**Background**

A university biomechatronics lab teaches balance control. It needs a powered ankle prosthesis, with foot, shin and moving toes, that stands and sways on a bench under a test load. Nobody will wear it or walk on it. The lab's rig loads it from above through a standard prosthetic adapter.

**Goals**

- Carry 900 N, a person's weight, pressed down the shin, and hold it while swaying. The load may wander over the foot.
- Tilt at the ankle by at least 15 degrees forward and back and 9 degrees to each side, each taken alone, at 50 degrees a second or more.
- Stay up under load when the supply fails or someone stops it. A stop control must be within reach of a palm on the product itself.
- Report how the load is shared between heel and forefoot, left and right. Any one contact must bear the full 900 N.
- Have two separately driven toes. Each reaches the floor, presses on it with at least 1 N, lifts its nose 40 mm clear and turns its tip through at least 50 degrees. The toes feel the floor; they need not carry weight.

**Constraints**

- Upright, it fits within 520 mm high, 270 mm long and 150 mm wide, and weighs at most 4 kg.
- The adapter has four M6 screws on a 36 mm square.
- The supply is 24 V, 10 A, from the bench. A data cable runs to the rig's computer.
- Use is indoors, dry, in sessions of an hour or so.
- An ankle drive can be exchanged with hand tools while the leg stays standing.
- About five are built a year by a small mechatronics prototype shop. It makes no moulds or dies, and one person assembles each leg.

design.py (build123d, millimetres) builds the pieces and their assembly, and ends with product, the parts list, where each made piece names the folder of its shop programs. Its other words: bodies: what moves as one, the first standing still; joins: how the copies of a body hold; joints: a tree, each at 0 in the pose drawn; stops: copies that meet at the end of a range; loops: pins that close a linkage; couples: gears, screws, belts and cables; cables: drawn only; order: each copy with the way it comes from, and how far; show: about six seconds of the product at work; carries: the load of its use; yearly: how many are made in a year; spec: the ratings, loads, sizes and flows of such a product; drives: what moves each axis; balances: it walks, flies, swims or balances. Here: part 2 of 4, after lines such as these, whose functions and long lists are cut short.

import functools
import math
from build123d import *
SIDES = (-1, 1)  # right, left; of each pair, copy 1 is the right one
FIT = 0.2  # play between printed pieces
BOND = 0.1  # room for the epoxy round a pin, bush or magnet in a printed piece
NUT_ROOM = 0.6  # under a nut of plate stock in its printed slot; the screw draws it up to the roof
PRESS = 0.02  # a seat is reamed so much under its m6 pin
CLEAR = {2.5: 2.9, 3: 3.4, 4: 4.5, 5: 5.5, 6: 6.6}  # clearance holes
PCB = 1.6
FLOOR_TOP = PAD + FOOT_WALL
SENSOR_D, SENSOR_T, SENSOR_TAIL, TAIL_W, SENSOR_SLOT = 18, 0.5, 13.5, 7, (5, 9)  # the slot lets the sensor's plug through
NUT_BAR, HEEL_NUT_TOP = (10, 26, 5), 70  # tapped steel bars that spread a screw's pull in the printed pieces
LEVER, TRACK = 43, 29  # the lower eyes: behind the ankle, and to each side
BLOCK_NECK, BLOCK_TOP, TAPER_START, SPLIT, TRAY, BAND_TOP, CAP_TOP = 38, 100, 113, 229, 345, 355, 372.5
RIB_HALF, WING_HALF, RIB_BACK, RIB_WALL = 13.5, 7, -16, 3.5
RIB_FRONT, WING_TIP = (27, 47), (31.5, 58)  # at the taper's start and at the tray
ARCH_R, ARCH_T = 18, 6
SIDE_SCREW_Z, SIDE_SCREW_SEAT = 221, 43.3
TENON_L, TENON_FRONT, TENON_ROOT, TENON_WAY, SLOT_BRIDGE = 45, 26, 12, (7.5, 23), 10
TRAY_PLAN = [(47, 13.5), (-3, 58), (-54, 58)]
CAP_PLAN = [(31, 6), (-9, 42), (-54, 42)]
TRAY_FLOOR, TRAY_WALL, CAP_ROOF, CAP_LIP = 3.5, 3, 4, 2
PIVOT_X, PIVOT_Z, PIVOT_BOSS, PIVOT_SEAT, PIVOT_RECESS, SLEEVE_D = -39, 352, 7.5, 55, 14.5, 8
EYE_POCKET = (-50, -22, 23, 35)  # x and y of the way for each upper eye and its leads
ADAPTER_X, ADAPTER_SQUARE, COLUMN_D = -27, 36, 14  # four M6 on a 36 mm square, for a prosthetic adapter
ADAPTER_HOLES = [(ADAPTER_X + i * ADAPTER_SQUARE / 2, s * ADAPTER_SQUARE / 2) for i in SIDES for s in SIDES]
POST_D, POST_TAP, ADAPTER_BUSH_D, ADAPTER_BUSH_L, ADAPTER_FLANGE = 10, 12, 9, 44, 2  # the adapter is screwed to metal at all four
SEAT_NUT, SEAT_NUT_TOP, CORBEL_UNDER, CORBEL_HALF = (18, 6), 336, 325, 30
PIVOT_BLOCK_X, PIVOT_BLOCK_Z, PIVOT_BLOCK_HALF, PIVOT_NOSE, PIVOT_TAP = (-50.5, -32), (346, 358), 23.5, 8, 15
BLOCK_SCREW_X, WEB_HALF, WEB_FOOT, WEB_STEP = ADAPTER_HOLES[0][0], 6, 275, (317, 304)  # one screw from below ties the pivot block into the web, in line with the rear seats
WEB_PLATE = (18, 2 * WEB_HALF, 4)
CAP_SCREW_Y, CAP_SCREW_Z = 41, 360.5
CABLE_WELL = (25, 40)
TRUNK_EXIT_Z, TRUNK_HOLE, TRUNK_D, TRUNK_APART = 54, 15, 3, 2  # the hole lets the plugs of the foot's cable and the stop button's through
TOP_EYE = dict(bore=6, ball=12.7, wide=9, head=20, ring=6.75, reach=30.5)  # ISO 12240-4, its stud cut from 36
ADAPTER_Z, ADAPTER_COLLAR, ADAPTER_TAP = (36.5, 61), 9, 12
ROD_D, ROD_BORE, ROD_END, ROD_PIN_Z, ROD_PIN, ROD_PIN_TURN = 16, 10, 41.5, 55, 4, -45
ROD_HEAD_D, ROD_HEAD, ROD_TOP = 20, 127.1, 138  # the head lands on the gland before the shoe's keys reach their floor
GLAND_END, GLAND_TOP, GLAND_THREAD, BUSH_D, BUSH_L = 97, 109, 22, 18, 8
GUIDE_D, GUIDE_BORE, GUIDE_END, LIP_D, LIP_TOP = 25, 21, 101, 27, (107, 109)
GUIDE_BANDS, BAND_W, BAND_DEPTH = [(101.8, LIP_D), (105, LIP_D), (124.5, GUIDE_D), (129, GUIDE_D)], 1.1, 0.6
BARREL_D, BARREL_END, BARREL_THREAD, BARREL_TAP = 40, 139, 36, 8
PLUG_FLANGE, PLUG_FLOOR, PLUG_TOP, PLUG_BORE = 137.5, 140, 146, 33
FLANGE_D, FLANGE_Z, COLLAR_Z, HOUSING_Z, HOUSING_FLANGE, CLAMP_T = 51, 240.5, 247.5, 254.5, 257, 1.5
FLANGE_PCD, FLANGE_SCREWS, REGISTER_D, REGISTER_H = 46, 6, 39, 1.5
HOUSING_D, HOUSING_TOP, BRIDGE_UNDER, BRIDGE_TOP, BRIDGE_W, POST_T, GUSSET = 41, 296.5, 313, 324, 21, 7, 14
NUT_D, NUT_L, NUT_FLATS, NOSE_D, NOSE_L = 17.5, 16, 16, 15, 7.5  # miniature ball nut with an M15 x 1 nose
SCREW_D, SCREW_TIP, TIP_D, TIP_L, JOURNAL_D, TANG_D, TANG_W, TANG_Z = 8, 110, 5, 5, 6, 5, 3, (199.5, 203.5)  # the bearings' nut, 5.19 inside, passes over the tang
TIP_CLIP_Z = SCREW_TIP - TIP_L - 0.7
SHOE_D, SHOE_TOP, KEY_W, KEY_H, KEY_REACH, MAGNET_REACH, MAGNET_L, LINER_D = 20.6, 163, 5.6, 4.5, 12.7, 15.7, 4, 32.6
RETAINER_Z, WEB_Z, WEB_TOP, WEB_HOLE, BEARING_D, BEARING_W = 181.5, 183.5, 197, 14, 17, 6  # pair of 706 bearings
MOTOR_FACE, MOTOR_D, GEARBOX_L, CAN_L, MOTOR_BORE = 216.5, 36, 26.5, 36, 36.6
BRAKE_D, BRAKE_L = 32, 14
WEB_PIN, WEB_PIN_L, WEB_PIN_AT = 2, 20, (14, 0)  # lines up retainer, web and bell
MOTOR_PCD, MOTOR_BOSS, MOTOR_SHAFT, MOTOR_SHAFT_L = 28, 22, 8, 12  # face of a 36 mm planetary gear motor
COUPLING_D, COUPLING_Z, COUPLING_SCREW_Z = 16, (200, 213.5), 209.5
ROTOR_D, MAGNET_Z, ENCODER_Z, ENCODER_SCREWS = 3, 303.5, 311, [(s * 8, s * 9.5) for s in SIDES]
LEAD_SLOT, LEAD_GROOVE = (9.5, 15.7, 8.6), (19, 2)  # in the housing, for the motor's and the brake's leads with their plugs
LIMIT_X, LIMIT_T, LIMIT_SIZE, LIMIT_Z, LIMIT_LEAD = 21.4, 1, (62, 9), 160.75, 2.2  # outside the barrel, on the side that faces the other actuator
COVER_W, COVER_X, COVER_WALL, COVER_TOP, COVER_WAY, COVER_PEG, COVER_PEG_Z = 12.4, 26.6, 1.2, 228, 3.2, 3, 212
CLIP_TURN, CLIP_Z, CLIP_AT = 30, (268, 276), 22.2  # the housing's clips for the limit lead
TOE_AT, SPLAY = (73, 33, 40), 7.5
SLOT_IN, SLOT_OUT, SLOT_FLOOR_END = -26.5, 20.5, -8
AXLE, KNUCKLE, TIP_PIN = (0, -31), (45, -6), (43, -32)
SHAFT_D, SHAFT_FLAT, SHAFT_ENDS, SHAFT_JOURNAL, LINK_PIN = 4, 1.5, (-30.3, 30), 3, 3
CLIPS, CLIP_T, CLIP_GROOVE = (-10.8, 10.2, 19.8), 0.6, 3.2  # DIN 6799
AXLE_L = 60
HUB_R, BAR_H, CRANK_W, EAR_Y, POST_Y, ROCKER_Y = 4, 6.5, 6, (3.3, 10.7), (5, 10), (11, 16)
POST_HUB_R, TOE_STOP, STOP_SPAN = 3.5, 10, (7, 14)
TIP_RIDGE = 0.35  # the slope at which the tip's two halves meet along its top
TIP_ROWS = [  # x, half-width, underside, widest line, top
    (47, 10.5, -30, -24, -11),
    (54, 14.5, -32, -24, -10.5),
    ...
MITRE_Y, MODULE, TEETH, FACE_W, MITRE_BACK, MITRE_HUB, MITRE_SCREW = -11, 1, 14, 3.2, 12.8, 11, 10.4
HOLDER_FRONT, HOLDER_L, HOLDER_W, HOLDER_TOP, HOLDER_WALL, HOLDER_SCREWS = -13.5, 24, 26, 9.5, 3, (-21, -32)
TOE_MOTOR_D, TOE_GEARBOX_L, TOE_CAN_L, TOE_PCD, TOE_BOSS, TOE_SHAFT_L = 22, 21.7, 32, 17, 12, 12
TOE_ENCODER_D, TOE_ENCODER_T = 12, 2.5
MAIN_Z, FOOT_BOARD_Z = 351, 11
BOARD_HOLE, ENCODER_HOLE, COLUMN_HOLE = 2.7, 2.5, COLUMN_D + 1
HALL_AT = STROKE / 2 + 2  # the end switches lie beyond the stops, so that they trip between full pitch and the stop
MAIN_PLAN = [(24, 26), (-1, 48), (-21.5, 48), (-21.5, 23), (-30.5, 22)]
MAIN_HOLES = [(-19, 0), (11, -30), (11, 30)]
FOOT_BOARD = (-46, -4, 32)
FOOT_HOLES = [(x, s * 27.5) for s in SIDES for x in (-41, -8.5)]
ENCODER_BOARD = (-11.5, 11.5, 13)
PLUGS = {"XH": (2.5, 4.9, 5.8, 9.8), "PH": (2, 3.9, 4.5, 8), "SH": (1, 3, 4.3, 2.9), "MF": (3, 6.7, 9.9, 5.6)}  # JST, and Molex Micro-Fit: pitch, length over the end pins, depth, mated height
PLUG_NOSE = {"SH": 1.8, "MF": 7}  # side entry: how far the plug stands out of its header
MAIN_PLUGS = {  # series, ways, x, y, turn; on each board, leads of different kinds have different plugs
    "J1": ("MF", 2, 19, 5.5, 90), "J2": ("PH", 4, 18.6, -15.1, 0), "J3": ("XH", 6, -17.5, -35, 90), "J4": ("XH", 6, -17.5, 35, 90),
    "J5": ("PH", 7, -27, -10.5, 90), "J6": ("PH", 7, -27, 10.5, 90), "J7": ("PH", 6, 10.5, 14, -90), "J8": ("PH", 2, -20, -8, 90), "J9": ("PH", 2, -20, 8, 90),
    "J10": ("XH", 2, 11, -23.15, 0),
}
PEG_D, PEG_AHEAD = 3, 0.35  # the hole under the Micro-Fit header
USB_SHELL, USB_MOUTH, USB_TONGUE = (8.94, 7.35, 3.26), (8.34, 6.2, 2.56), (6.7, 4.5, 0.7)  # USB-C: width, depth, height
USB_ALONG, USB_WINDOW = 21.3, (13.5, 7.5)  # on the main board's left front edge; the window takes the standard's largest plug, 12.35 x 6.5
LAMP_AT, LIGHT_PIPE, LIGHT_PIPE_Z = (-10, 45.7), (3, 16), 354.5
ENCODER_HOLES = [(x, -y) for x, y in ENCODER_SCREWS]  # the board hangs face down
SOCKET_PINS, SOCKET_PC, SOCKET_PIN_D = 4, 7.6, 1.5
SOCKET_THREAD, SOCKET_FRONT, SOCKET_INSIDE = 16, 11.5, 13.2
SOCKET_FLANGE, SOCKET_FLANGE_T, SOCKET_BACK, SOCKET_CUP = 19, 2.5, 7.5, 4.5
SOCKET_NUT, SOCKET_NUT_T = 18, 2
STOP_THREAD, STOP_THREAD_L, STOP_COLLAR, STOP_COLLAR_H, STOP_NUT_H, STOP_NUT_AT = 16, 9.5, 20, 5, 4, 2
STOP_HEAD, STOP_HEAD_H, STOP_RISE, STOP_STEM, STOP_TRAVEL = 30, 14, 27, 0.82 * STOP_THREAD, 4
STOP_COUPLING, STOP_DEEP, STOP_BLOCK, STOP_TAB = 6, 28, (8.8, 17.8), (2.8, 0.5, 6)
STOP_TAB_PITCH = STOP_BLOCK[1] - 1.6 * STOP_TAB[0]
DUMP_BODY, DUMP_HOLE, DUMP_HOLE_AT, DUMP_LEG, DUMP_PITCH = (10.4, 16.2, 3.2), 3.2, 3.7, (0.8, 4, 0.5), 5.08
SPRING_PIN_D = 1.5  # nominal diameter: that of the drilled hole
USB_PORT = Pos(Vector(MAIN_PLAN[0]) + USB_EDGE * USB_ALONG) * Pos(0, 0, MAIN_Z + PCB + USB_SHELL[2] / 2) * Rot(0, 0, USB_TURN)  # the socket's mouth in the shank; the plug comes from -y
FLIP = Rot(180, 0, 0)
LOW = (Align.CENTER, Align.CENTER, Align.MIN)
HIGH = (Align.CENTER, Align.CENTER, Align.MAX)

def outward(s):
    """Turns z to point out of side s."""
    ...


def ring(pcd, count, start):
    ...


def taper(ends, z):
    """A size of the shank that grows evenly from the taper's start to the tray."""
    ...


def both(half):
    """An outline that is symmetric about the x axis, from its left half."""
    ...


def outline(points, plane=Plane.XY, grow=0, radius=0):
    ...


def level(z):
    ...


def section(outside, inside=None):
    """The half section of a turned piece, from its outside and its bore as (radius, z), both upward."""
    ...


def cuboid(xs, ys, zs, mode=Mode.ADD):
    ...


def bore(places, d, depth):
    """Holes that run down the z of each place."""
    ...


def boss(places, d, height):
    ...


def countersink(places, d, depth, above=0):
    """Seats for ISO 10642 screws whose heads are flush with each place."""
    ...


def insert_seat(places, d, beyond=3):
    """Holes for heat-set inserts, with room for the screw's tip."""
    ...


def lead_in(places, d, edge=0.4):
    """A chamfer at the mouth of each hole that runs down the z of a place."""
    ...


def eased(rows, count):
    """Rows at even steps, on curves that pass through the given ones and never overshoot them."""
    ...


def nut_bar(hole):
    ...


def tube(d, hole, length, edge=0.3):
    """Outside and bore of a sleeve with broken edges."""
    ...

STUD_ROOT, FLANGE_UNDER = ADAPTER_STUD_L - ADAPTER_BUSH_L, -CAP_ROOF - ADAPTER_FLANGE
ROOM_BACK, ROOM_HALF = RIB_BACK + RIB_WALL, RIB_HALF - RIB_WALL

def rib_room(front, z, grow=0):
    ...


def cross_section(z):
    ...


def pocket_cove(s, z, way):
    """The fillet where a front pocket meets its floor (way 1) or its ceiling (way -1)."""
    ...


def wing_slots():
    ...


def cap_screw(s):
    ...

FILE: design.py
def usb_window():
    with Locations(USB_PORT * Pos(0, 1.5, 0)):
        Box(USB_WINDOW[0], 10, USB_WINDOW[1], align=(Align.CENTER, Align.MAX, Align.CENTER), mode=Mode.SUBTRACT)


def make_upper_shank():
    back, floor, roof = TRAY_PLAN[-1][0], TRAY + TRAY_FLOOR, CAP_TOP - CAP_ROOF
    x0, x1, y0, y1 = EYE_POCKET
    with BuildPart() as shank:
        loft([cross_section(SPLIT), cross_section(TRAY)], ruled=True)
        for s in SIDES:
            with BuildPart():  # the arch behind each wing
                with BuildSketch(Plane.XZ):
                    with Locations((-WING_HALF - ARCH_R / 2, TRAY - ARCH_R / 2)):
                        Rectangle(ARCH_R, ARCH_R)
                    with Locations((-WING_HALF - ARCH_R, TRAY - ARCH_R)):
                        Circle(ARCH_R, mode=Mode.SUBTRACT)
                extrude(amount=-s * 70)
                extrude(outline([(s * (taper(WING_TIP, z) - d), z) for d, z in ((0, SPLIT), (0, TRAY), (ARCH_T, TRAY), (ARCH_T, SPLIT))], Plane.YZ), 40, both=True, mode=Mode.INTERSECT)
        extrude(outline(both(TRAY_PLAN), level(SPLIT)), TRAY - SPLIT, mode=Mode.INTERSECT)
        extrude(outline(both(TRAY_PLAN), level(TRAY)), BAND_TOP - TRAY)
        add([pocket_cove(s, TRAY, -1) for s in SIDES])
        step = BLOCK_SCREW_X + WEB_PLATE[0] / 2 + FIT
        extrude(outline([(RIB_BACK, WEB_FOOT), (RIB_BACK, TRAY), (back, TRAY), (back, WEB_STEP[0]), (step, WEB_STEP[0]), (step, WEB_STEP[1])], Plane.XZ), WEB_HALF, both=True)  # web between the actuators
        extrude(outline(both(TRAY_PLAN), level(floor), -TRAY_WALL), 10, mode=Mode.SUBTRACT)  # tray for the main board
        for s in SIDES:  # cheeks of the upper pivots
            cheek = [(y1, TRAY - 4), (45.4, TRAY - 4), (45.4, CAP_SCREW_Z + 0.5), (43.3, CAP_SCREW_Z + 3), (y1, CAP_SCREW_Z + 3)]
            extrude(outline([(s * y, z) for y, z in cheek], Plane.YZ.offset(x1 - 6)), back + TRAY_WALL + FIT - x1 + 6)
            boss([Pos(PIVOT_X, s * 45, PIVOT_Z) * outward(s)], 2 * PIVOT_BOSS - 1.5, PIVOT_SEAT - 45)
            bore([Pos(PIVOT_X, s * 60, PIVOT_Z) * outward(s)], PIVOT_RECESS, 60 - PIVOT_SEAT)
        cuboid((back + TRAY_WALL + FIT, x1 - 6), (-y0, y0), (TRAY - 4, TRAY))  # slab and seat of the pivot block
        cuboid((PIVOT_BLOCK_X[0] - FIT, PIVOT_BLOCK_X[1] + FIT), (-TRACK, TRACK), (PIVOT_BLOCK_Z[0], floor), Mode.SUBTRACT)
        bore([Pos(BLOCK_SCREW_X, 0, PIVOT_BLOCK_Z[0])], CLEAR[6], PIVOT_BLOCK_Z[0] - WEB_STEP[0])
        columns = [Pos(x, y, roof - ADAPTER_FLANGE) for x, y in ADAPTER_HOLES[2:]]  # each stands on a corbel behind its wing
        boss([place * FLIP for place in columns], COLUMN_D, roof - ADAPTER_FLANGE - floor)
        half = SEAT_NUT[0] / 2
        cuboid((ADAPTER_HOLES[2][0] - half, 0), (-CORBEL_HALF, CORBEL_HALF), (CORBEL_UNDER, TRAY))
        for x, y in ADAPTER_HOLES[2:]:  # the seats' nuts slide in from behind
            cuboid((x - half, x + half + BOND), (y - half - BOND, y + half + BOND), (SEAT_NUT_TOP - SEAT_NUT[1] - NUT_ROOM, SEAT_NUT_TOP), Mode.SUBTRACT)
        bore(columns, ADAPTER_BUSH_D + BOND, ADAPTER_BUSH_L + FLANGE_UNDER + 1)
        for s in SIDES:
            extrude(outline([(x0, s * (y0 + 1.2)), (x1, s * (y0 + 1.2)), (x1, s * (y1 - 0.5)), (x0, s * (y1 - 0.5))], level(TRAY - 5), radius=1.5), 30, mode=Mode.SUBTRACT)
        bore([Pos(PIVOT_X, 60, PIVOT_Z) * outward(1)], SLEEVE_D + FIT, 120)
        insert_seat([cap_screw(s) * Pos(0, 0, -TRAY_WALL - FIT) for s in SIDES], 3, 1.5)
        boss([Pos(x, y, floor) for x, y in MAIN_HOLES], 7, MAIN_Z - floor)
        usb_window()
        loft([rib_room(taper(RIB_FRONT, z) - RIB_WALL, z) for z in (SPLIT + TENON_ROOT, TRAY - 2)], mode=Mode.SUBTRACT)
        extrude(outline(both([(CABLE_WELL[1], 9.5), (CABLE_WELL[0], 9.5)]), level(TRAY - 3), radius=2), 10, mode=Mode.SUBTRACT)
        insert_seat([Pos(x, y, MAIN_Z) for x, y in MAIN_HOLES], 2.5, 0.8)
        loft([rib_room(TENON_FRONT, SPLIT - TENON_L, -0.8), rib_room(TENON_FRONT, SPLIT - TENON_L + 1, -FIT), rib_room(TENON_FRONT, SPLIT, -FIT)], ruled=True)  # tenon
        extrude(outline(both([(x, 6) for x in TENON_WAY]), level(SPLIT - TENON_L), radius=2), TENON_L + TENON_ROOT + 1, mode=Mode.SUBTRACT)
        insert_seat([Pos(0, s * (ROOM_HALF - FIT), SIDE_SCREW_Z) * outward(s) for s in SIDES], 5, 2)
        extrude(wing_slots(), WING_HALF, both=True, mode=Mode.SUBTRACT)
        for s in SIDES:  # the wings are hollow
            loft([outline([(x, s * y) for x, y in ((-3.5, 23), (3.5, 23), (3.5, tip), (-3.5, tip))], level(z), radius=2) for z, tip in ((SPLIT, taper(WING_TIP, SPLIT) - 4), (TRAY - 22, 46))], mode=Mode.SUBTRACT)
    return shank.part


def make_cap():
    roof = CAP_TOP - CAP_ROOF
    with BuildPart() as cap:
        loft([outline(both(TRAY_PLAN), level(BAND_TOP)), outline(both(CAP_PLAN), level(CAP_TOP))], ruled=True)
        back = TRAY_PLAN[-1][0] + TRAY_WALL
        mouth = both([(42, 11.5), (-2.7, 51), (back, 51)])
        loft([outline(mouth, level(BAND_TOP)), outline(both([(30.5, 6), (-7.2, 39.5), (back, 39.5)]), level(roof))], ruled=True, mode=Mode.SUBTRACT)
        with BuildPart():  # the lip that locates it
            extrude(outline(both(TRAY_PLAN), level(BAND_TOP - CAP_LIP), -TRAY_WALL - FIT), CAP_LIP)
            extrude(outline(mouth, level(BAND_TOP - CAP_LIP)), CAP_LIP, mode=Mode.SUBTRACT)
            cuboid((back - 5, PIVOT_X + 14), (-60, 60), (TRAY, CAP_TOP), Mode.SUBTRACT)
        for s in SIDES:
            bore([Pos(PIVOT_X, s * 60, PIVOT_Z) * outward(s)], PIVOT_RECESS, 16)
        bore([Pos(x, y, CAP_TOP) for x, y in ADAPTER_HOLES], POST_D + 2 * FIT, CAP_ROOF)
        lead_in([Pos(x, y, roof) * FLIP for x, y in ADAPTER_HOLES], POST_D + 2 * FIT)
        countersink([cap_screw(s) for s in SIDES], 3, TRAY_WALL)
        usb_window()
        bore([Pos(*LAMP_AT, CAP_TOP)], LIGHT_PIPE[0] + BOND, CAP_TOP - BAND_TOP)
    return cap.part


# ---------------------------------------------------------------- Actuator

MOTOR_HOLES = ring(MOTOR_PCD, 4, 45)
FLANGE_HOLES = ring(FLANGE_PCD, FLANGE_SCREWS, 30)
BRAKE_Z = MOTOR_FACE + GEARBOX_L + CAN_L
MOTOR_REAR = BRAKE_Z + BRAKE_L
COVER_PEG_AT = Pos(0, BARREL_D / 2, COVER_PEG_Z) * outward(1)
BEARING_TOP = WEB_Z + 2 * BEARING_W

BARREL_OUT = [(BARREL_D / 2 - 0.5, BARREL_END), (BARREL_D / 2, BARREL_END + 0.5), (BARREL_D / 2, FLANGE_Z), (FLANGE_D / 2 - 0.3, FLANGE_Z), (FLANGE_D / 2, FLANGE_Z + 0.3), (FLANGE_D / 2, COLLAR_Z - 0.3), (FLANGE_D / 2 - 0.3, COLLAR_Z),
              (REGISTER_D / 2 - 0.02, COLLAR_Z), (REGISTER_D / 2 - 0.02, COLLAR_Z + REGISTER_H - 0.5), (REGISTER_D / 2 - 0.3, COLLAR_Z + REGISTER_H - 0.2)]
BARREL_IN = [(BARREL_THREAD / 2, BARREL_END), (BARREL_THREAD / 2, BARREL_END + BARREL_TAP), (BARREL_THREAD / 2 - 0.5, BARREL_END + BARREL_TAP), (BARREL_THREAD / 2 - 0.5, WEB_Z + 0.1), (BEARING_D / 2 + 0.3, WEB_Z + 0.1), (BEARING_D / 2, WEB_Z + 0.4),
             (BEARING_D / 2, BEARING_TOP), (WEB_HOLE / 2, BEARING_TOP), (WEB_HOLE / 2, WEB_TOP), (MOTOR_BORE / 2, WEB_TOP), (MOTOR_BORE / 2, COLLAR_Z + REGISTER_H - 0.2)]


def make_barrel():
    with BuildPart() as barrel:
        revolve(section(BARREL_OUT, BARREL_IN), Axis.Z)
        bore([Pos(x, y, WEB_TOP) for x, y in MOTOR_HOLES], CLEAR[3], WEB_TOP - WEB_Z)
        bore([Pos(x, y, COLLAR_Z) for x, y in FLANGE_HOLES], 2.5, COLLAR_Z - FLANGE_Z)
        bore([Pos(*WEB_PIN_AT, WEB_TOP)], WEB_PIN - PRESS, WEB_TOP - WEB_Z)
        bore([COVER_PEG_AT], COVER_PEG, 3)  # locates the limit cover
    return barrel.part


COLLAR_RING = (250.3, 252.95, 39.1)  # groove of the O-ring that cushions the motor: from, to, diameter
COLLAR_OUT = [(FLANGE_D / 2 - 0.3, COLLAR_Z), (FLANGE_D / 2, COLLAR_Z + 0.3), (FLANGE_D / 2, HOUSING_Z - 0.3), (FLANGE_D / 2 - 0.3, HOUSING_Z)]
COLLAR_IN = [(REGISTER_D / 2 + 0.3, COLLAR_Z), (REGISTER_D / 2, COLLAR_Z + 0.3), (REGISTER_D / 2, COLLAR_Z + REGISTER_H), (MOTOR_BORE / 2, COLLAR_Z + REGISTER_H), (MOTOR_BORE / 2, HOUSING_Z)]


def make_collar():
    with BuildPart() as collar:
        revolve(section(COLLAR_OUT, COLLAR_IN), Axis.Z)
        bore([Pos(0, 0, COLLAR_RING[1])], COLLAR_RING[2], COLLAR_RING[1] - COLLAR_RING[0])
        bore([Pos(x, y, HOUSING_Z) for x, y in FLANGE_HOLES], CLEAR[2.5], HOUSING_Z - COLLAR_Z)
    return collar.part


def make_motor_housing():
    r, lid = HOUSING_D / 2, MOTOR_REAR + 0.5
    with BuildPart() as housing:
        revolve(section([(FLANGE_D / 2, HOUSING_Z), (FLANGE_D / 2, HOUSING_FLANGE), (r, HOUSING_FLANGE), (r, HOUSING_TOP)]), Axis.Z)
        face, inner, tips = r + 0.1, r - POST_T, HOUSING_TOP - GUSSET
        with BuildPart():  # the bridge; each post stands on two pointed gussets
            arch = [(r - 1.5, tips), (face, HOUSING_TOP - 1), (face, BRIDGE_TOP)]
            extrude(outline([*arch, *((-y, z) for y, z in reversed(arch))], Plane.YZ), BRIDGE_W / 2, both=True)
            extrude(outline([(-BRIDGE_W / 2, tips), (BRIDGE_W / 2, tips), (2, HOUSING_TOP - 1), (-2, HOUSING_TOP - 1)], Plane.XZ), face, both=True, mode=Mode.SUBTRACT)
        extrude(outline([(-inner, HOUSING_TOP), (inner, HOUSING_TOP), (inner, BRIDGE_UNDER), (-inner, BRIDGE_UNDER)], Plane.YZ), r, both=True, mode=Mode.SUBTRACT)
        with BuildSketch(level(CLIP_Z[0])):
            with PolarLocations(CLIP_AT, 2, 90 - CLIP_TURN, 4 * CLIP_TURN):
                Rectangle(4.6, LIMIT_LEAD + 2.6)
                Circle(LIMIT_LEAD / 2 + BOND, mode=Mode.SUBTRACT)
                Rectangle(3, LIMIT_LEAD - 0.5, align=(Align.MIN, Align.CENTER), mode=Mode.SUBTRACT)
        extrude(amount=CLIP_Z[1] - CLIP_Z[0])
        bore([Pos(0, 0, BRAKE_Z + 0.5)], MOTOR_D + FIT, BRAKE_Z + 0.5 - HOUSING_Z)  # the motor is its pilot
        lead_in([Pos(0, 0, HOUSING_Z) * FLIP], MOTOR_D + FIT)
        bore([Pos(0, 0, lid)], BRAKE_D + 1, BRAKE_L)
        bore([Pos(x, y, HOUSING_FLANGE) for x, y in FLANGE_HOLES], CLEAR[2.5], HOUSING_FLANGE - HOUSING_Z)
        bore([Pos(0, 0, HOUSING_TOP)], 8, 4)
        bore([Pos(x, y, HOUSING_TOP) for x, y in ENCODER_SCREWS], 5, 4)  # for a driver to the encoder's screws
        for s in SIDES:
            cuboid((s * LEAD_SLOT[0], s * LEAD_SLOT[1]), (-LEAD_SLOT[2], LEAD_SLOT[2]), (BRAKE_Z, HOUSING_TOP), Mode.SUBTRACT)
            cuboid((s * LEAD_SLOT[0], s * LEAD_GROOVE[0]), (-LEAD_GROOVE[1], LEAD_GROOVE[1]), (BRAKE_Z, HOUSING_TOP), Mode.SUBTRACT)
        boss([Pos(x, y, ENCODER_Z) for x, y in ENCODER_SCREWS], 4.8, BRIDGE_UNDER - ENCODER_Z)
        bore([Pos(x, y, ENCODER_Z) * FLIP for x, y in ENCODER_SCREWS], 1.7, 7)
        with Locations((0, 0, BRIDGE_UNDER)):  # seat of the upper eye's nut
            Box(NUT_BAR[0] + FIT, NUT_BAR[1] + FIT, NUT_BAR[2], align=LOW, mode=Mode.SUBTRACT)
        bore([Pos(0, 0, BRIDGE_TOP)], TOP_EYE["bore"] + FIT, BRIDGE_TOP - BRIDGE_UNDER)
    return housing.part


def make_eye_nut():
    return nut_bar(TOP_EYE["bore"])


def make_flange_clamp():
    """Half a steel ring that holds the housing's flange down all along its root."""
    with BuildPart() as clamp:
        with BuildSketch():
            Circle(FLANGE_D / 2)
            Circle(HOUSING_D / 2 + BOND, mode=Mode.SUBTRACT)
            with Locations((0, FIT)):
                Rectangle(FLANGE_D, FLANGE_D, align=(Align.CENTER, Align.MIN), mode=Mode.INTERSECT)
            with Locations(*FLANGE_HOLES[:FLANGE_SCREWS // 2]):
                Circle(1.35, mode=Mode.SUBTRACT)
        extrude(amount=CLAMP_T)
    return clamp.part


LIMIT_BOTTOM = LIMIT_Z - HALL_AT - 2.25


def make_limit_cover():
    """Holds the limit board with its Hall switches toward the barrel, and leads its cable up to the flange."""
    half, ends, inside = LIMIT_SIZE[1] / 2, (LIMIT_BOTTOM - FIT, LIMIT_BOTTOM + LIMIT_SIZE[0] + FIT), COVER_X - COVER_WALL
    with BuildPart() as cover:
        cuboid((BARREL_D / 2 - 2, COVER_X), (-COVER_W / 2, COVER_W / 2), (ends[0] - COVER_WALL, COVER_TOP))
        bore([Pos(0, 0, COVER_TOP)], BARREL_D + BOND, COVER_TOP - ends[0])
        bore([Pos(0, 0, ends[0])], BARREL_D - 2 + 2 * FIT, COVER_WALL)  # the end wall closes on the guide tube's flange
        cuboid((0, LIMIT_X + LIMIT_T), (-half - FIT, half + FIT), ends, Mode.SUBTRACT)
        cuboid((0, inside), (1.2 - half, half), ends, Mode.SUBTRACT)
        cuboid((0, inside), (COVER_WAY - LIMIT_LEAD / 2 - FIT, COVER_WAY + LIMIT_LEAD / 2 + FIT), (ends[1], COVER_TOP), Mode.SUBTRACT)  # the lead is bonded into this channel
        boss([Pos(LIMIT_X, 0, COVER_PEG_Z) * Rot(0, -90, 0)], COVER_PEG - FIT, LIMIT_X - BARREL_D / 2 + 1.4)
    return cover.part


GUIDE_OUT = [(LIP_D / 2 - 0.3, GUIDE_END), (LIP_D / 2, GUIDE_END + 0.3), (LIP_D / 2, LIP_TOP[0]), (GUIDE_D / 2, LIP_TOP[1]), (GUIDE_D / 2, PLUG_FLANGE), (BARREL_D / 2 - 1, PLUG_FLANGE),
             (BARREL_D / 2 - 1, BARREL_END), (BARREL_THREAD / 2, BARREL_END), (BARREL_THREAD / 2, PLUG_TOP - 0.6), (BARREL_THREAD / 2 - 0.6, PLUG_TOP)]
GUIDE_IN = [(GLAND_THREAD / 2, GUIDE_END), (GLAND_THREAD / 2, GLAND_TOP + 0.5), (GUIDE_BORE / 2, GLAND_TOP + 0.5), (GUIDE_BORE / 2, PLUG_FLOOR - 0.5), (GUIDE_BORE / 2 + 0.5, PLUG_FLOOR), (PLUG_BORE / 2, PLUG_FLOOR), (PLUG_BORE / 2, PLUG_TOP)]
GUIDE_RELIEF = (BARREL_END, BARREL_END + 1.5, BARREL_THREAD - 1.4)  # the thread's relief: from, to, diameter
GUIDE_VENTS, VENT_D = ring(30, 2, 90), 2.5  # breathers, which also take a pin spanner


def groove(z0, z1, d, out):
    revolve(outline([(d / 2, z0), (out / 2, z0), (out / 2, z1), (d / 2, z1)], Plane.XZ), Axis.Z, mode=Mode.SUBTRACT)


def make_guide_tube():
    with BuildPart() as guide:
        revolve(section(GUIDE_OUT, GUIDE_IN), Axis.Z)
        for z, d in GUIDE_BANDS:
            groove(z, z + BAND_W, d - 2 * BAND_DEPTH, d + 1)
        groove(*GUIDE_RELIEF, BARREL_THREAD + 0.2)
        bore([Pos(x, y, PLUG_FLOOR) for x, y in GUIDE_VENTS], VENT_D, PLUG_FLOOR - PLUG_FLANGE)
    return guide.part


GLAND_OUT = [(LIP_D / 2 - 0.8, GLAND_END), (LIP_D / 2, GLAND_END + 0.8), (LIP_D / 2, GUIDE_END), (GLAND_THREAD / 2, GUIDE_END), (GLAND_THREAD / 2, GLAND_TOP - 0.6), (GLAND_THREAD / 2 - 0.6, GLAND_TOP)]
GLAND_IN = [(ROD_D / 2 + 0.15, GLAND_END), (ROD_D / 2 + 0.15, GLAND_TOP - BUSH_L), (BUSH_D / 2, GLAND_TOP - BUSH_L), (BUSH_D / 2, GLAND_TOP - 0.3), (BUSH_D / 2 + 0.3, GLAND_TOP)]
GLAND_RELIEF = (GUIDE_END, GUIDE_END + 1.5, GLAND_THREAD - 1.4)
GLAND_RING = (98.3, 100.3, 18.4)  # groove of the rod's dust wiper
GLAND_PINS, GLAND_PIN = ring(21.6, 2, 0), 1.5  # for a pin spanner


def make_gland():
    with BuildPart() as gland:
        revolve(section(GLAND_OUT, GLAND_IN), Axis.Z)
        groove(*GLAND_RELIEF, GLAND_THREAD + 0.2)
        bore([Pos(0, 0, GLAND_RING[1])], GLAND_RING[2], GLAND_RING[1] - GLAND_RING[0])
        bore([Pos(x, y, GLAND_END) * FLIP for x, y in GLAND_PINS], GLAND_PIN, 2)
    return gland.part


ROD_R = ROD_D / 2 - 0.025
ROD_OUT = [(ROD_R - 0.5, ROD_END), (ROD_R, ROD_END + 0.8), (ROD_R, ROD_HEAD), (ROD_HEAD_D / 2 - 0.3, ROD_HEAD), (ROD_HEAD_D / 2, ROD_HEAD + 0.3), (ROD_HEAD_D / 2, ROD_TOP)]
ROD_IN = [(ROD_BORE / 2, ROD_END), (ROD_BORE / 2, ROD_HEAD + 1), (NOSE_D / 2 - 0.5, ROD_HEAD + 1), (NOSE_D / 2 - 0.5, ROD_TOP - NOSE_L), (NOSE_D / 2, ROD_TOP - NOSE_L), (NOSE_D / 2, ROD_TOP)]
ACROSS_ROD, ADAPTER_PIN_HOLE = Pos(0, 0, ROD_PIN_Z) * Rot(0, 90, 0), ROD_PIN + 0.03


def make_rod():
    with BuildPart() as rod:
        revolve(section(ROD_OUT, ROD_IN), Axis.Z)
        bore([ACROSS_ROD * Pos(0, 0, ROD_D)], ROD_PIN - PRESS, 2 * ROD_D)
    return rod.part


ADAPTER_OUT = [(ADAPTER_COLLAR / 2 - 0.5, ADAPTER_Z[0]), (ADAPTER_COLLAR / 2, ADAPTER_Z[0] + 0.5), (ADAPTER_COLLAR / 2, ROD_END - 1.5), (ROD_BORE / 2 + 1, ROD_END - 1.5), (ROD_BORE / 2 + 1, ROD_END), (ROD_BORE / 2 - 0.02, ROD_END),
               (ROD_BORE / 2 - 0.02, ADAPTER_Z[1] - 0.6), (ROD_BORE / 2 - 0.6, ADAPTER_Z[1])]


def make_rod_adapter():
    with BuildPart() as adapter:
        revolve(section(ADAPTER_OUT), Axis.Z)
        bore([Pos(0, 0, ADAPTER_Z[0]) * FLIP], 4, ADAPTER_TAP)
        bore([Pos(0, 0, ADAPTER_Z[0]) * FLIP], 3.3, ADAPTER_TAP + 2)
        bore([ACROSS_ROD * Pos(0, 0, ROD_D)], ADAPTER_PIN_HOLE, 2 * ROD_D)
    return adapter.part


TIP_GUIDE = tube(ROD_BORE - 0.2, TIP_D + 0.1, TIP_L, 0.5)
RETAINER_D = BARREL_THREAD - 1.4
BELL = tube(MOTOR_BORE - 0.1, MOTOR_BOSS + 0.05, MOTOR_FACE - WEB_TOP, 0.6)
COUPLING_OUT = tube(COUPLING_D, 0, COUPLING_Z[1] - COUPLING_Z[0], 0.4)[0]
COUPLING_SLOT, COUPLING_SLOT_W, COUPLING_LEAD = TANG_Z[1] + 1 - COUPLING_Z[0], TANG_W + 0.06, 0.6
COUPLING_HOLE, COUPLING_BORE = MOTOR_SHAFT + 0.02, COUPLING_Z[1] - MOTOR_FACE + MOTOR_SHAFT_L + 0.2


def make_tip_guide():
    with BuildPart() as guide:
        revolve(section(*TIP_GUIDE), Axis.Z)
    return guide.part


def make_retainer():
    with BuildPart() as retainer:
        with BuildSketch():
            Circle(RETAINER_D / 2)
            Circle(WEB_HOLE / 2, mode=Mode.SUBTRACT)
            with Locations(*MOTOR_HOLES):
                Circle(CLEAR[3] / 2, mode=Mode.SUBTRACT)
            with Locations(WEB_PIN_AT):
                Circle(WEB_PIN / 2 + BOND, mode=Mode.SUBTRACT)
        extrude(amount=WEB_Z - RETAINER_Z)
    return retainer.part


def make_bell():
    with BuildPart() as bell:
        revolve(section(*BELL), Axis.Z)
        bore([Pos(x, y) * FLIP for x, y in MOTOR_HOLES], CLEAR[3], MOTOR_FACE - WEB_TOP)
        bore([Pos(*WEB_PIN_AT) * FLIP], WEB_PIN + 2 * BOND, 7)
    return bell.part


def make_coupling():
    length = COUPLING_Z[1] - COUPLING_Z[0]
    with BuildPart() as coupling:
        revolve(section(COUPLING_OUT), Axis.Z)
        bore([Pos(0, 0, length)], COUPLING_HOLE, COUPLING_BORE)
        cuboid((-COUPLING_D, COUPLING_D), (-COUPLING_SLOT_W / 2, COUPLING_SLOT_W / 2), (0, COUPLING_SLOT), Mode.SUBTRACT)
        mouth = COUPLING_SLOT_W / 2 + COUPLING_LEAD
        extrude(outline([(-mouth, 0), (mouth, 0), (0, mouth)], Plane.YZ), COUPLING_D, both=True, mode=Mode.SUBTRACT)
        bore([Pos(COUPLING_D / 2, 0, COUPLING_SCREW_Z - COUPLING_Z[0]) * Rot(0, 90, 0)], 4, COUPLING_D / 2)
    return coupling.part


def make_guide_shoe():
    with BuildPart() as shoe:
        boss([Pos(0, 0, ROD_TOP)], SHOE_D, SHOE_TOP - ROD_TOP)
        cuboid((-KEY_REACH, MAGNET_REACH), (-KEY_W / 2, KEY_W / 2), (SHOE_TOP - KEY_H, SHOE_TOP))
        with BuildSketch(level(ROD_TOP)):
            Circle(NUT_D / 2 + 0.05)
            Rectangle(NUT_D + 1, NUT_FLATS + 0.1, mode=Mode.INTERSECT)
        extrude(amount=NUT_L, mode=Mode.SUBTRACT)
        bore([Pos(0, 0, SHOE_TOP)], 12, SHOE_TOP - ROD_TOP)
        bore([Pos(MAGNET_REACH, 0, LIMIT_Z) * Rot(0, 90, 0)], 3 + BOND, MAGNET_L)  # the limit switches' magnet, south pole outward
    return shoe.part


def make_liner():
    with BuildPart() as liner:
        with BuildSketch(level(PLUG_FLOOR)):
            Circle(LINER_D / 2)
            Circle(GUIDE_BORE / 2, mode=Mode.SUBTRACT)
            with Locations((5, 0)):
                Rectangle(2 * (KEY_REACH + 0.3) + 10, KEY_W + 2 * FIT, mode=Mode.SUBTRACT)
        extrude(amount=RETAINER_Z - PLUG_FLOOR)
        with BuildSketch(level(RETAINER_Z)):  # the motor screws' heads keep it from turning
            with PolarLocations(MOTOR_PCD / 2, 4, 45):
                Rectangle(10, 5.5 + 2 * FIT)
        extrude(amount=-4, mode=Mode.SUBTRACT)
    return liner.part

# ---------------------------------------------------------------- Toes


def link(a, b, ys, hub=HUB_R):
    """A bar with a round hub at each end, between two planes across the toe."""
    with BuildSketch(Plane.XZ.offset(-ys[0])) as bar:
        with Locations(((a[0] + b[0]) / 2, (a[1] + b[1]) / 2)):
            Rectangle(math.dist(a, b), BAR_H, rotation=math.degrees(math.atan2(b[1] - a[1], b[0] - a[0])))
        with Locations(a, b):
            Circle(hub)
    extrude(bar.sketch, ys[0] - ys[1])


def pivot(at, y=30):
    return Pos(at[0], y, at[1]) * outward(1)


def mouths(at, y0, y1):
    """Both ends of a pivot's hole."""
    return [pivot(at, y0) * FLIP, pivot(at, y1)]


def make_crank():
    with BuildPart() as crank:
        link((0, 0), TIP_PIN, (-CRANK_W / 2, CRANK_W / 2))
        with BuildSketch(Plane.XZ):
            Circle(SHAFT_D / 2 + 0.05)
            with Locations((SHAFT_FLAT + 1.05, 0)):
                Rectangle(2, SHAFT_D + 1, mode=Mode.SUBTRACT)
        extrude(amount=CRANK_W, both=True, mode=Mode.SUBTRACT)
        bore([pivot(TIP_PIN)], LINK_PIN + FIT, 60)
        lead_in(mouths((0, 0), -CRANK_W / 2, CRANK_W / 2), SHAFT_D + BOND)
        lead_in(mouths(TIP_PIN, -CRANK_W / 2, CRANK_W / 2), LINK_PIN + FIT)
        bore([Pos(0, 0, HUB_R + 1)], SPRING_PIN_D, 2 * HUB_R + 3)  # the flat lines it up, the cross pin carries the torque
    return crank.part


def make_rocker():
    half = (ROCKER_Y[1] - ROCKER_Y[0]) / 2
    with BuildPart() as rocker:
        link(AXLE, KNUCKLE, (-half, half))
        bore([pivot(AXLE)], SHAFT_D + FIT, 60)
        bore([pivot(KNUCKLE)], LINK_PIN + BOND, 60)
        lead_in(mouths(AXLE, -half, half), SHAFT_D + FIT)
    return rocker.part


def make_toe_post():
    down = math.atan2(-TIP_PIN[1], TIP_PIN[0]) + math.radians(TOE_STOP)
    seat = [(d * math.cos(down) - BAR_H / 2 * math.sin(down), -d * math.sin(down) - BAR_H / 2 * math.cos(down)) for d in STOP_SPAN]
    saddle = [*seat, (BAR_H / 2, seat[1][1] - 5)]
    with BuildPart() as post:
        link((0, 0), AXLE, POST_Y, POST_HUB_R)
        boss([pivot((0, 0), EAR_Y[0])], 2 * POST_HUB_R, POST_Y[1] - EAR_Y[0])
        boss([pivot(AXLE, FIT)], 2 * HUB_R, EAR_Y[1] - FIT)
        extrude(outline([*saddle, *((-x, z) for x, z in reversed(saddle))], Plane.XZ.offset(-FIT)), FIT - POST_Y[0])  # the crank's stop
        bore([pivot((0, 0))], SHAFT_D + FIT, 60)
        bore([pivot(AXLE)], SHAFT_D + FIT, 60)
        lead_in([*mouths((0, 0), EAR_Y[0], POST_Y[1]), *mouths(AXLE, FIT, EAR_Y[1])], SHAFT_D + FIT)
    return post.part


def make_toe_tip():
    with BuildPart() as tip:
        for x, half, under, widest, top in eased(TIP_ROWS, 14):
            with BuildSketch(Plane.YZ.offset(x)):
                with BuildLine():
                    ends = (half, widest), (-half, widest)
                    for s in SIDES:
                        Spline((s * half, widest), (s * 0.72 * half, widest + 0.7 * (top - widest)), (0, top), tangents=((0, 1), (-s, TIP_RIDGE * (top - widest) / half)))
                    Spline(ends[1], (-0.78 * half, widest + 0.78 * (under - widest)), (0, under), (0.78 * half, widest + 0.78 * (under - widest)), ends[0], tangents=((0, -1), (0, 1)))
                make_face()
        loft()
        for s in SIDES:
            link(KNUCKLE, TIP_PIN, sorted(s * y for y in EAR_Y))
            cuboid((KNUCKLE[0], TIP_ROWS[0][0] + 3), (s * EAR_Y[0], s * 8), (-26, -16))
        bore([pivot(TIP_PIN, EAR_Y[0])], 2 * HUB_R + 2, 2 * EAR_Y[0])  # room for the crank's eye
        bore([pivot(KNUCKLE)], LINK_PIN + FIT, 60)
        bore([pivot(TIP_PIN)], LINK_PIN + BOND, 60)
    return tip.part


SHAFT_R, JOURNAL_R = SHAFT_D / 2 - 0.02, SHAFT_JOURNAL / 2 - 0.02
SHAFT_OUT = [(JOURNAL_R - 0.3, SHAFT_ENDS[0]), (JOURNAL_R, SHAFT_ENDS[0] + 0.3), (JOURNAL_R, SLOT_IN + 0.1), (SHAFT_R, SLOT_IN + 0.1), (SHAFT_R, SHAFT_ENDS[1] - 0.3), (SHAFT_R - 0.3, SHAFT_ENDS[1])]
FLAT_END, ACROSS_SHAFT = CRANK_W / 2 + 0.5, Pos(0, SHAFT_D / 2, 0) * outward(1)
CLIP_GROOVES = [(z - 0.025, z + CLIP_T + 0.025) for z in CLIPS]


def make_toe_shaft():
    with BuildPart() as shaft:
        revolve(section(SHAFT_OUT), Axis.Z)
        for z0, z1 in CLIP_GROOVES:
            groove(z0, z1, CLIP_GROOVE, SHAFT_D + 1)
        cuboid((SHAFT_FLAT, SHAFT_D), (-SHAFT_D, SHAFT_D), (SHAFT_ENDS[0], FLAT_END), Mode.SUBTRACT)
        bore([ACROSS_SHAFT], SPRING_PIN_D, SHAFT_D)
    return shaft.part


AXLE_OUT = [(r, z + SHAFT_ENDS[0]) for r, z in tube(SHAFT_D, 0, AXLE_L)[0]]


def make_toe_axle():
    with BuildPart() as axle:
        revolve(section(AXLE_OUT), Axis.Z)
        groove(*CLIP_GROOVES[-1], CLIP_GROOVE, SHAFT_D + 1)  # its clip stands just inside the outer wall
    return axle.part


TOE_MOTOR_HOLES = ring(TOE_PCD, 4, 45)


def make_motor_holder():
    base, back, inner = FLOOR_TOP - TOE_AT[2], HOLDER_FRONT - HOLDER_L, TOE_MOTOR_D / 2 + FIT
    with BuildPart() as holder:
        cuboid((back, HOLDER_FRONT), (-HOLDER_W / 2, HOLDER_W / 2), (base, HOLDER_TOP))
        cuboid((back, HOLDER_FRONT - HOLDER_WALL), (-inner, inner), (base + 9, HOLDER_TOP), Mode.SUBTRACT)
        bore([Pos(HOLDER_FRONT, 0, 0) * Rot(0, 90, 0)], TOE_BOSS + FIT, HOLDER_WALL)
        bore([Pos(HOLDER_FRONT, y, z) * Rot(0, 90, 0) for z, y in TOE_MOTOR_HOLES if z < 0], CLEAR[2.5], HOLDER_WALL)
        insert_seat([Pos(x, 0, base) * FLIP for x in HOLDER_SCREWS], 3, 2)
    return holder.part


# ---------------------------------------------------------------- Boards


def make_main_board():
    with BuildPart() as board:
        extrude(outline(both(MAIN_PLAN)), PCB)
        bore([Pos(x, y, PCB) for x, y in MAIN_HOLES], BOARD_HOLE, PCB)
        bore([Pos(x, y, PCB) for x, y in ADAPTER_HOLES[2:]], COLUMN_HOLE, PCB)
        bore([Pos(x + PEG_AHEAD, y, PCB) for series, _, x, y, _ in MAIN_PLUGS.values() if series == "MF"], PEG_D, PCB)
    return board.part


def rectangle(size):
    return both([(size[1], size[2]), (size[0], size[2])])


FOOT_PLAN = both([(FOOT_BOARD[1], FOOT_BOARD[2]), (FOOT_BOARD[0] + 2, FOOT_BOARD[2]), (FOOT_BOARD[0], FOOT_BOARD[2] - 2)])
LIMIT_PLAN = rectangle((LIMIT_BOTTOM - LIMIT_Z, LIMIT_BOTTOM - LIMIT_Z + LIMIT_SIZE[0], LIMIT_SIZE[1] / 2))


def make_foot_board():
    with BuildPart() as board:
        extrude(outline(FOOT_PLAN), PCB)
        bore([Pos(x, y, PCB) for x, y in FOOT_HOLES], BOARD_HOLE, PCB)
    return board.part


def make_encoder_board():
    with BuildPart() as board:
        extrude(outline(rectangle(ENCODER_BOARD)), PCB)
        bore([Pos(x, y, PCB) for x, y in ENCODER_HOLES], ENCODER_HOLE, PCB)
    return board.part


def make_limit_board():
    with BuildPart() as board:
        extrude(outline(LIMIT_PLAN), LIMIT_T)
    return board.part


# ---------------------------------------------------------------- Bought units


def make_gear_motor():
    """Face on z = 0, shaft toward -z."""
    with BuildPart() as motor:
        boss([Pos()], MOTOR_D, GEARBOX_L)
        boss([Pos(0, 0, GEARBOX_L)], MOTOR_D - 0.2, CAN_L)
        chamfer(motor.edges().group_by(Axis.Z)[-1], 0.5)
        boss([FLIP], MOTOR_BOSS, 2.5)
        bore([Pos(x, y) * FLIP for x, y in MOTOR_HOLES], 3, 7)
        bore([Pos(0, 0, -2.5) * FLIP], MOTOR_SHAFT + 0.06, 12.6)
        bore([Pos(0, 0, GEARBOX_L + CAN_L)], ROTOR_D + 0.06, GEARBOX_L + CAN_L)
    return motor.part


def make_brake():
    with BuildPart() as brake:
        revolve(section(*tube(BRAKE_D, ROTOR_D + 0.06, BRAKE_L, 0.5)), Axis.Z)
    return brake.part


def make_gear_motor_shaft():
    with BuildPart() as shaft:
        boss([Pos(0, 0, -MOTOR_SHAFT_L)], MOTOR_SHAFT, MOTOR_SHAFT_L + 10)
        chamfer(shaft.edges().group_by(Axis.Z)[0], 0.4)
        cuboid((MOTOR_SHAFT / 2 - 1, MOTOR_SHAFT), (-MOTOR_SHAFT, MOTOR_SHAFT), (-MOTOR_SHAFT_L, -3), Mode.SUBTRACT)
    return shaft.part


def make_gear_motor_rotor():
    with BuildPart() as rotor:
        boss([Pos(0, 0, 10.5)], ROTOR_D, MAGNET_Z + 3 - MOTOR_FACE - 10.5)
    return rotor.part


def make_ball_screw():
    """Bought with its ends machined to this drawing."""
    r = SCREW_D / 2
    with BuildPart() as screw:
        revolve(section([(TIP_D / 2, TIP_CLIP_Z - 1.5), (TIP_D / 2, SCREW_TIP), (r, SCREW_TIP), (r, WEB_Z - 3.5), (r + 0.7, WEB_Z - 3.5), (r + 0.7, WEB_Z), (JOURNAL_D / 2, WEB_Z),
                         (JOURNAL_D / 2, TANG_Z[0] - 0.5), (TANG_D / 2, TANG_Z[0]), (TANG_D / 2, TANG_Z[1])]), Axis.Z)
        groove(TIP_CLIP_Z - 0.025, TIP_CLIP_Z + CLIP_T + 0.025, CLIP_GROOVE, TIP_D + 1)
        for s in SIDES:
            cuboid((-r, r), (s * TANG_W / 2, s * r), TANG_Z, Mode.SUBTRACT)
        chamfer(screw.edges().group_by(Axis.Z)[-1].filter_by(Axis.X), 0.4)
    return screw.part


def make_ball_nut():
    with BuildPart() as nut:
        with BuildSketch(level(ROD_TOP)):
            Circle(NUT_D / 2)
            Rectangle(NUT_D, NUT_FLATS, mode=Mode.INTERSECT)
        extrude(amount=NUT_L)
        boss([Pos(0, 0, ROD_TOP - NOSE_L)], NOSE_D, NOSE_L)
        bore([Pos(0, 0, ROD_TOP + NUT_L)], SCREW_D + 0.06, NUT_L + NOSE_L)
    return nut.part


def make_bearing_inner():
    with BuildPart() as race:
        revolve(section([(4.7, 0), (4.7, 1.5), (5.7, 2), (5.7, 4), (4.7, 4.5), (4.7, BEARING_W)], [(JOURNAL_D / 2, 0), (JOURNAL_D / 2, BEARING_W)]), Axis.Z)
    return race.part


def make_bearing_outer():
    with BuildPart() as race:
        revolve(section([(BEARING_D / 2 - 0.3, 0), (BEARING_D / 2, 0.3), (BEARING_D / 2, BEARING_W - 0.3), (BEARING_D / 2 - 0.3, BEARING_W)],
                        [(6.7, 0), (6.7, 0.4), (4.9, 0.4), (4.9, 1.55), (5.73, 1.97), (5.73, 4.03), (4.9, 4.45), (4.9, BEARING_W - 0.4), (6.7, BEARING_W - 0.4), (6.7, BEARING_W)]), Axis.Z)
    return race.part


def make_eye(bore, ball, wide, head, ring, reach, female=False):
    """A rod end's body: the ball's bore along y, the shank toward +z."""
    with BuildPart() as eye:
        Cylinder(head / 2, ring, rotation=(90, 0, 0))
        fillet(eye.edges().filter_by(GeomType.CIRCLE), ring * 0.15)
        boss([Pos(0, 0, ball / 2 + 0.5)], 7 if female else bore, reach - ball / 2 - 0.5)
        if female:
            with BuildSketch(level(reach)):
                RegularPolygon(3.5, 6, major_radius=False, rotation=30)
            extrude(amount=-13)
            with Locations((0, 0, reach)):
                Hole(bore / 2, 11)
        Sphere(ball / 2 + 0.03, mode=Mode.SUBTRACT)
    return eye.part


def make_eye_ball(bore, ball, wide, **_):
    with BuildPart() as inner:
        Sphere(ball / 2)
        Box(ball, ball, wide, mode=Mode.INTERSECT)
        Hole(bore / 2)
    return inner.part


def make_toe_motor():
    """Face on z = 0, shaft toward +z."""
    length = TOE_GEARBOX_L + TOE_CAN_L
    with BuildPart() as motor:
        boss([FLIP], TOE_MOTOR_D, TOE_GEARBOX_L)
        chamfer(motor.edges().filter_by(GeomType.CIRCLE), 0.4)
        boss([FLIP * Pos(0, 0, TOE_GEARBOX_L)], TOE_MOTOR_D - 0.1, TOE_CAN_L)
        boss([Pos()], TOE_BOSS, 2)
        boss([FLIP * Pos(0, 0, length)], 7, 2)
        with Locations(*((s * 7, 0, -length) for s in SIDES)):
            Box(0.5, 2, 5, align=HIGH)
        bore([Pos(x, y) for x, y in TOE_MOTOR_HOLES], 2.5, 4)
        bore([Pos(0, 0, 2)], SHAFT_D + 0.06, 10.1)
    return motor.part


def make_toe_motor_shaft():
    with BuildPart() as shaft:
        boss([Pos(0, 0, -8)], SHAFT_D, TOE_SHAFT_L + 8)
        chamfer(shaft.edges().group_by(Axis.Z)[-1], 0.4)
        cuboid((SHAFT_FLAT, SHAFT_D), (-SHAFT_D, SHAFT_D), (TOE_SHAFT_L - 8, TOE_SHAFT_L), Mode.SUBTRACT)
    return shaft.part


def make_mitre_gear():
    """The cones' apex is the origin; the hub points to +z."""
    pitch_r, c, pressure = MODULE * TEETH / 2, math.sqrt(0.5), math.radians(20)
    back = pitch_r / c  # the teeth are those of a spur gear of this radius, wrapped on the back cone
    involute = lambda a: math.tan(a) - a
    on_back = lambda h: (pitch_r + h * c, pitch_r - h * c)

    def flank(h, k, way):
        half = (math.pi * MODULE / 2 - 0.07) / (2 * back) + involute(pressure) - involute(math.acos(min(1, back * math.cos(pressure) / (back + h))))
        (r, z), a = on_back(h), 2 * math.pi * k / TEETH + way * half / c
        return r / z * pitch_r * math.cos(a), r / z * pitch_r * math.sin(a)

    heights = [h * MODULE for h in (-1.25, -0.6, 0, 0.5, 1.05)]
    small = 1 - FACE_W / back
    tip, root = on_back(MODULE), on_back(-1.6 * MODULE)
    with BuildPart() as gear:
        with BuildSketch(mode=Mode.PRIVATE) as teeth:
            with BuildLine():
                for k in range(TEETH):
                    for way in SIDES:
                        Spline(*(flank(h, k, way) for h in heights))
                    Line(flank(heights[-1], k, -1), flank(heights[-1], k, 1))
                    Line(flank(heights[0], k, 1), flank(heights[0], k + 1, -1))
            make_face()
        loft([teeth.sketch.face().scale(z / pitch_r).moved(Pos(0, 0, z)) for z in (4, 9)], ruled=True)
        revolve(section([(root[0] * small, root[1] * small), (tip[0] * small, tip[1] * small), tip, root]), Axis.Z, mode=Mode.INTERSECT)
        boss([Pos(0, 0, root[1])], MITRE_HUB, MITRE_BACK - root[1])
        bore([Pos(0, 0, MITRE_BACK)], SHAFT_D, MITRE_BACK)
        bore([Pos(MITRE_HUB / 2, 0, MITRE_SCREW) * Rot(0, 90, 0)], 3, MITRE_HUB / 2)
    return gear.part


def make_toe_encoder():
    with BuildPart() as case:
        boss([Pos()], TOE_ENCODER_D, TOE_ENCODER_T)
        cuboid((-TOE_ENCODER_D / 2 - 2, 0), (-3, 3), (0, TOE_ENCODER_T - 0.5))
        bore([Pos(0, 0, TOE_ENCODER_T)], 6.1, TOE_ENCODER_T)
        bore([Pos(0, 0, TOE_ENCODER_T - 0.7)], 8.2, 1.1)
    return case.part


def make_toe_encoder_rotor():
    with BuildPart() as rotor:
        boss([Pos(0, 0, 0.2)], 6, TOE_ENCODER_T - 0.2)
        boss([Pos(0, 0, 0.75)], 8, 1)
        with BuildSketch():
            Circle(SHAFT_D / 2)
            with Locations((SHAFT_FLAT + 1.02, 0)):
                Rectangle(2, SHAFT_D, mode=Mode.SUBTRACT)
        extrude(amount=TOE_ENCODER_T, mode=Mode.SUBTRACT)
    return rotor.part


def make_force_sensor():
    with BuildPart() as film:
        boss([Pos()], SENSOR_D, SENSOR_T)
        cuboid((0, SENSOR_TAIL), (-TAIL_W / 2, TAIL_W / 2), (0, SENSOR_T))
    return film.part


def make_stop_button():
    """The collar seats on z = 0, and the head stands toward +z."""
    with BuildPart() as body:
        boss([Pos()], STOP_COLLAR, STOP_COLLAR_H)
        fillet(body.edges().group_by(Axis.Z)[-1], 1.2)
        boss([FLIP], STOP_THREAD, STOP_THREAD_L)
        bore([Pos(0, 0, STOP_COLLAR_H)], STOP_STEM + 0.3, STOP_TRAVEL + 1)
    return body.part


def make_stop_head():
    with BuildPart() as head:
        boss([Pos(0, 0, STOP_RISE - STOP_HEAD_H)], STOP_HEAD, STOP_HEAD_H)
        fillet(head.edges().group_by(Axis.Z)[-1], STOP_HEAD_H / 2)
        fillet(head.edges().group_by(Axis.Z)[0], 1.5)
        boss([Pos(0, 0, STOP_COLLAR_H - 0.8)], STOP_STEM, STOP_RISE - STOP_COLLAR_H - 2)
        with BuildSketch(level(STOP_RISE)):  # arrows that show the way to turn
            for a in (0, 120, 240):
                SlotArc(CenterArc((0, 0), 0.19 * STOP_HEAD, a, 60), 0.035 * STOP_HEAD)
            with PolarLocations(0.19 * STOP_HEAD, 3):
                RegularPolygon(0.07 * STOP_HEAD, 3, rotation=30)
        extrude(amount=-0.7, mode=Mode.SUBTRACT)
    return head.part


def make_stop_nut():
    with BuildPart() as nut:
        with BuildSketch(level(-STOP_NUT_AT - STOP_NUT_H)):
            Circle(STOP_COLLAR / 2)
            with PolarLocations(STOP_COLLAR / 2, 12):
                Circle(1, mode=Mode.SUBTRACT)
            Circle(STOP_THREAD / 2, mode=Mode.SUBTRACT)
        extrude(amount=STOP_NUT_H)
    return nut.part


def make_stop_contacts():
    """Two contact blocks with their solder tabs, on a coupling that clips to the button's end."""
    with BuildPart() as contacts:
        with BuildSketch(level(-STOP_THREAD_L)):
            RectangleRounded(STOP_COLLAR, STOP_COLLAR, 2)
        extrude(amount=-STOP_COUPLING)
        with Locations((0, 0, -STOP_DEEP)):
            with GridLocations(STOP_BLOCK[0], 0, 2, 1):
                Box(STOP_BLOCK[0] - 0.3, STOP_BLOCK[1], STOP_DEEP - STOP_THREAD_L - STOP_COUPLING, align=LOW)
            with GridLocations(STOP_BLOCK[0], STOP_TAB_PITCH, 2, 2):
                Box(*STOP_TAB, align=HIGH)
    return contacts.part


DUMP_END = DUMP_HOLE_AT - DUMP_BODY[1] - DUMP_LEG[1]


def make_braking_resistor():
    """Its insulated back on z = 0, the hole on the origin and the legs toward -y."""
    with BuildPart() as resistor:
        cuboid((-DUMP_BODY[0] / 2, DUMP_BODY[0] / 2), (DUMP_HOLE_AT - DUMP_BODY[1], DUMP_HOLE_AT), (0, DUMP_BODY[2]))
        with Locations(*((s * DUMP_PITCH / 2, DUMP_END, DUMP_BODY[2] / 2) for s in SIDES)):
            Box(*DUMP_LEG, align=(Align.CENTER, Align.MIN, Align.CENTER))
        bore([Pos(0, 0, DUMP_BODY[2])], DUMP_HOLE, DUMP_BODY[2])
    return resistor.part


def make_usb_socket():
    """The mouth's middle is the origin; the plug comes from -y."""
    with BuildPart() as socket:
        for (wide, deep, high), mode in ((USB_SHELL, Mode.ADD), (USB_MOUTH, Mode.SUBTRACT)):
            with BuildSketch(Plane.XZ):
                RectangleRounded(wide, high, 0.4 * high)
            extrude(amount=-deep, mode=mode)
        with Locations((0, USB_MOUTH[1], 0)):
            Box(*USB_TONGUE, align=(Align.CENTER, Align.MAX, Align.CENTER))
    return socket.part


def make_socket_shell():
    """The flange's seat is z = 0; the plug comes from +z."""
    r, flange = SOCKET_THREAD / 2, SOCKET_FLANGE / 2
    with BuildPart() as shell:
        revolve(section([(r, -SOCKET_BACK), (r, -SOCKET_FLANGE_T), (flange, -SOCKET_FLANGE_T), (flange, 0), (r, 0), (r, SOCKET_FRONT - 0.4), (r - 0.4, SOCKET_FRONT)], [(SOCKET_INSIDE / 2, -SOCKET_BACK), (SOCKET_INSIDE / 2, SOCKET_FRONT)]), Axis.Z)
        with Locations((0, SOCKET_INSIDE / 2, 0)):  # the slot for the plug's key
            Box(2.2, 1.2, SOCKET_FRONT, align=LOW, mode=Mode.SUBTRACT)
    return shell.part


SOCKET_PLACES = ring(SOCKET_PC, SOCKET_PINS, 45)


def make_socket_insert():
    with BuildPart() as insert:
        boss([Pos(0, 0, -SOCKET_BACK)], SOCKET_INSIDE, SOCKET_BACK + 1)
        bore([Pos(x, y, 1) for x, y in SOCKET_PLACES], SOCKET_PIN_D, SOCKET_BACK + 1)
    return insert.part


def make_socket_pins():
    with BuildPart() as pins:
        boss([Pos(x, y, -SOCKET_BACK - SOCKET_CUP) for x, y in SOCKET_PLACES], SOCKET_PIN_D, SOCKET_CUP + SOCKET_BACK + SOCKET_FRONT - 2)
    return pins.part


def make_socket_nut():
    with BuildPart() as nut:
        with BuildSketch():
            RegularPolygon(SOCKET_NUT / 2, 6, major_radius=False)
            Circle(SOCKET_THREAD / 2, mode=Mode.SUBTRACT)
        extrude(amount=SOCKET_NUT_T)
    return nut.part


def make_plug(series, ways):
    """A header with its keyed plug pushed home."""
    pitch, ends, depth, height = PLUGS[series]
    length = (ways - 1) * pitch + ends
    with BuildPart() as plug:
        if series in PLUG_NOSE:
            Box(length, depth, height, align=LOW)
            cuboid((0.6 - length / 2, length / 2 - 0.6), (-depth / 2 - PLUG_NOSE[series], 0), (0.4, height - 0.3))
        else:
            Box(length, depth, height - 2.2, align=LOW)
            Box(length - 1.4, depth - 1.4, height, align=LOW)
            cuboid((-0.6, 0.6), (0, depth / 2), (0, height - 1))
    return plug.part


def make_grommet(hole, wall, cable):
    """A flange outside, a barb inside, and two bores that grip the cables."""
    r = hole / 2
    with BuildPart() as grommet:
        revolve(section([(r - 0.3, -wall - 0.9), (r + 0.5, -wall), (r, -wall), (r, 0), (r + 1.3, 0), (r + 0.8, 1.4)]), Axis.Z)
        bore([Pos(0, s * TRUNK_APART, 1.4) for s in SIDES], cable, wall + 2.3)
    return grommet.part


# ---------------------------------------------------------------- Standard parts

KEY = {2.5: 1.5, 3: 2, 4: 2.5, 5: 3}  # hexagon keys of button and countersunk screws
BUTTON_HEAD = (4.7, 1.4)  # ISO 7380 M2.5


def hex_socket(af, top, depth):
    with BuildSketch(level(top)) as recess:
        RegularPolygon(af / 2, 6, major_radius=False)
    extrude(recess.sketch, -depth, mode=Mode.SUBTRACT)


def shank_of(d, length):
    return [(0.4 * d, -length), (d / 2, 0.1 * d - length)]


def make_cap_screw(d, length):
    head, key = {3: (5.5, 2.5), 4: (7, 3), 5: (8.5, 4), 6: (10, 5)}[d]
    with BuildPart() as screw:
        revolve(section([*shank_of(d, length), (d / 2, 0), (head / 2, 0), (head / 2, 0.9 * d), (0.45 * head, d)]), Axis.Z)
        hex_socket(key, d, 0.55 * d)
    return screw.part
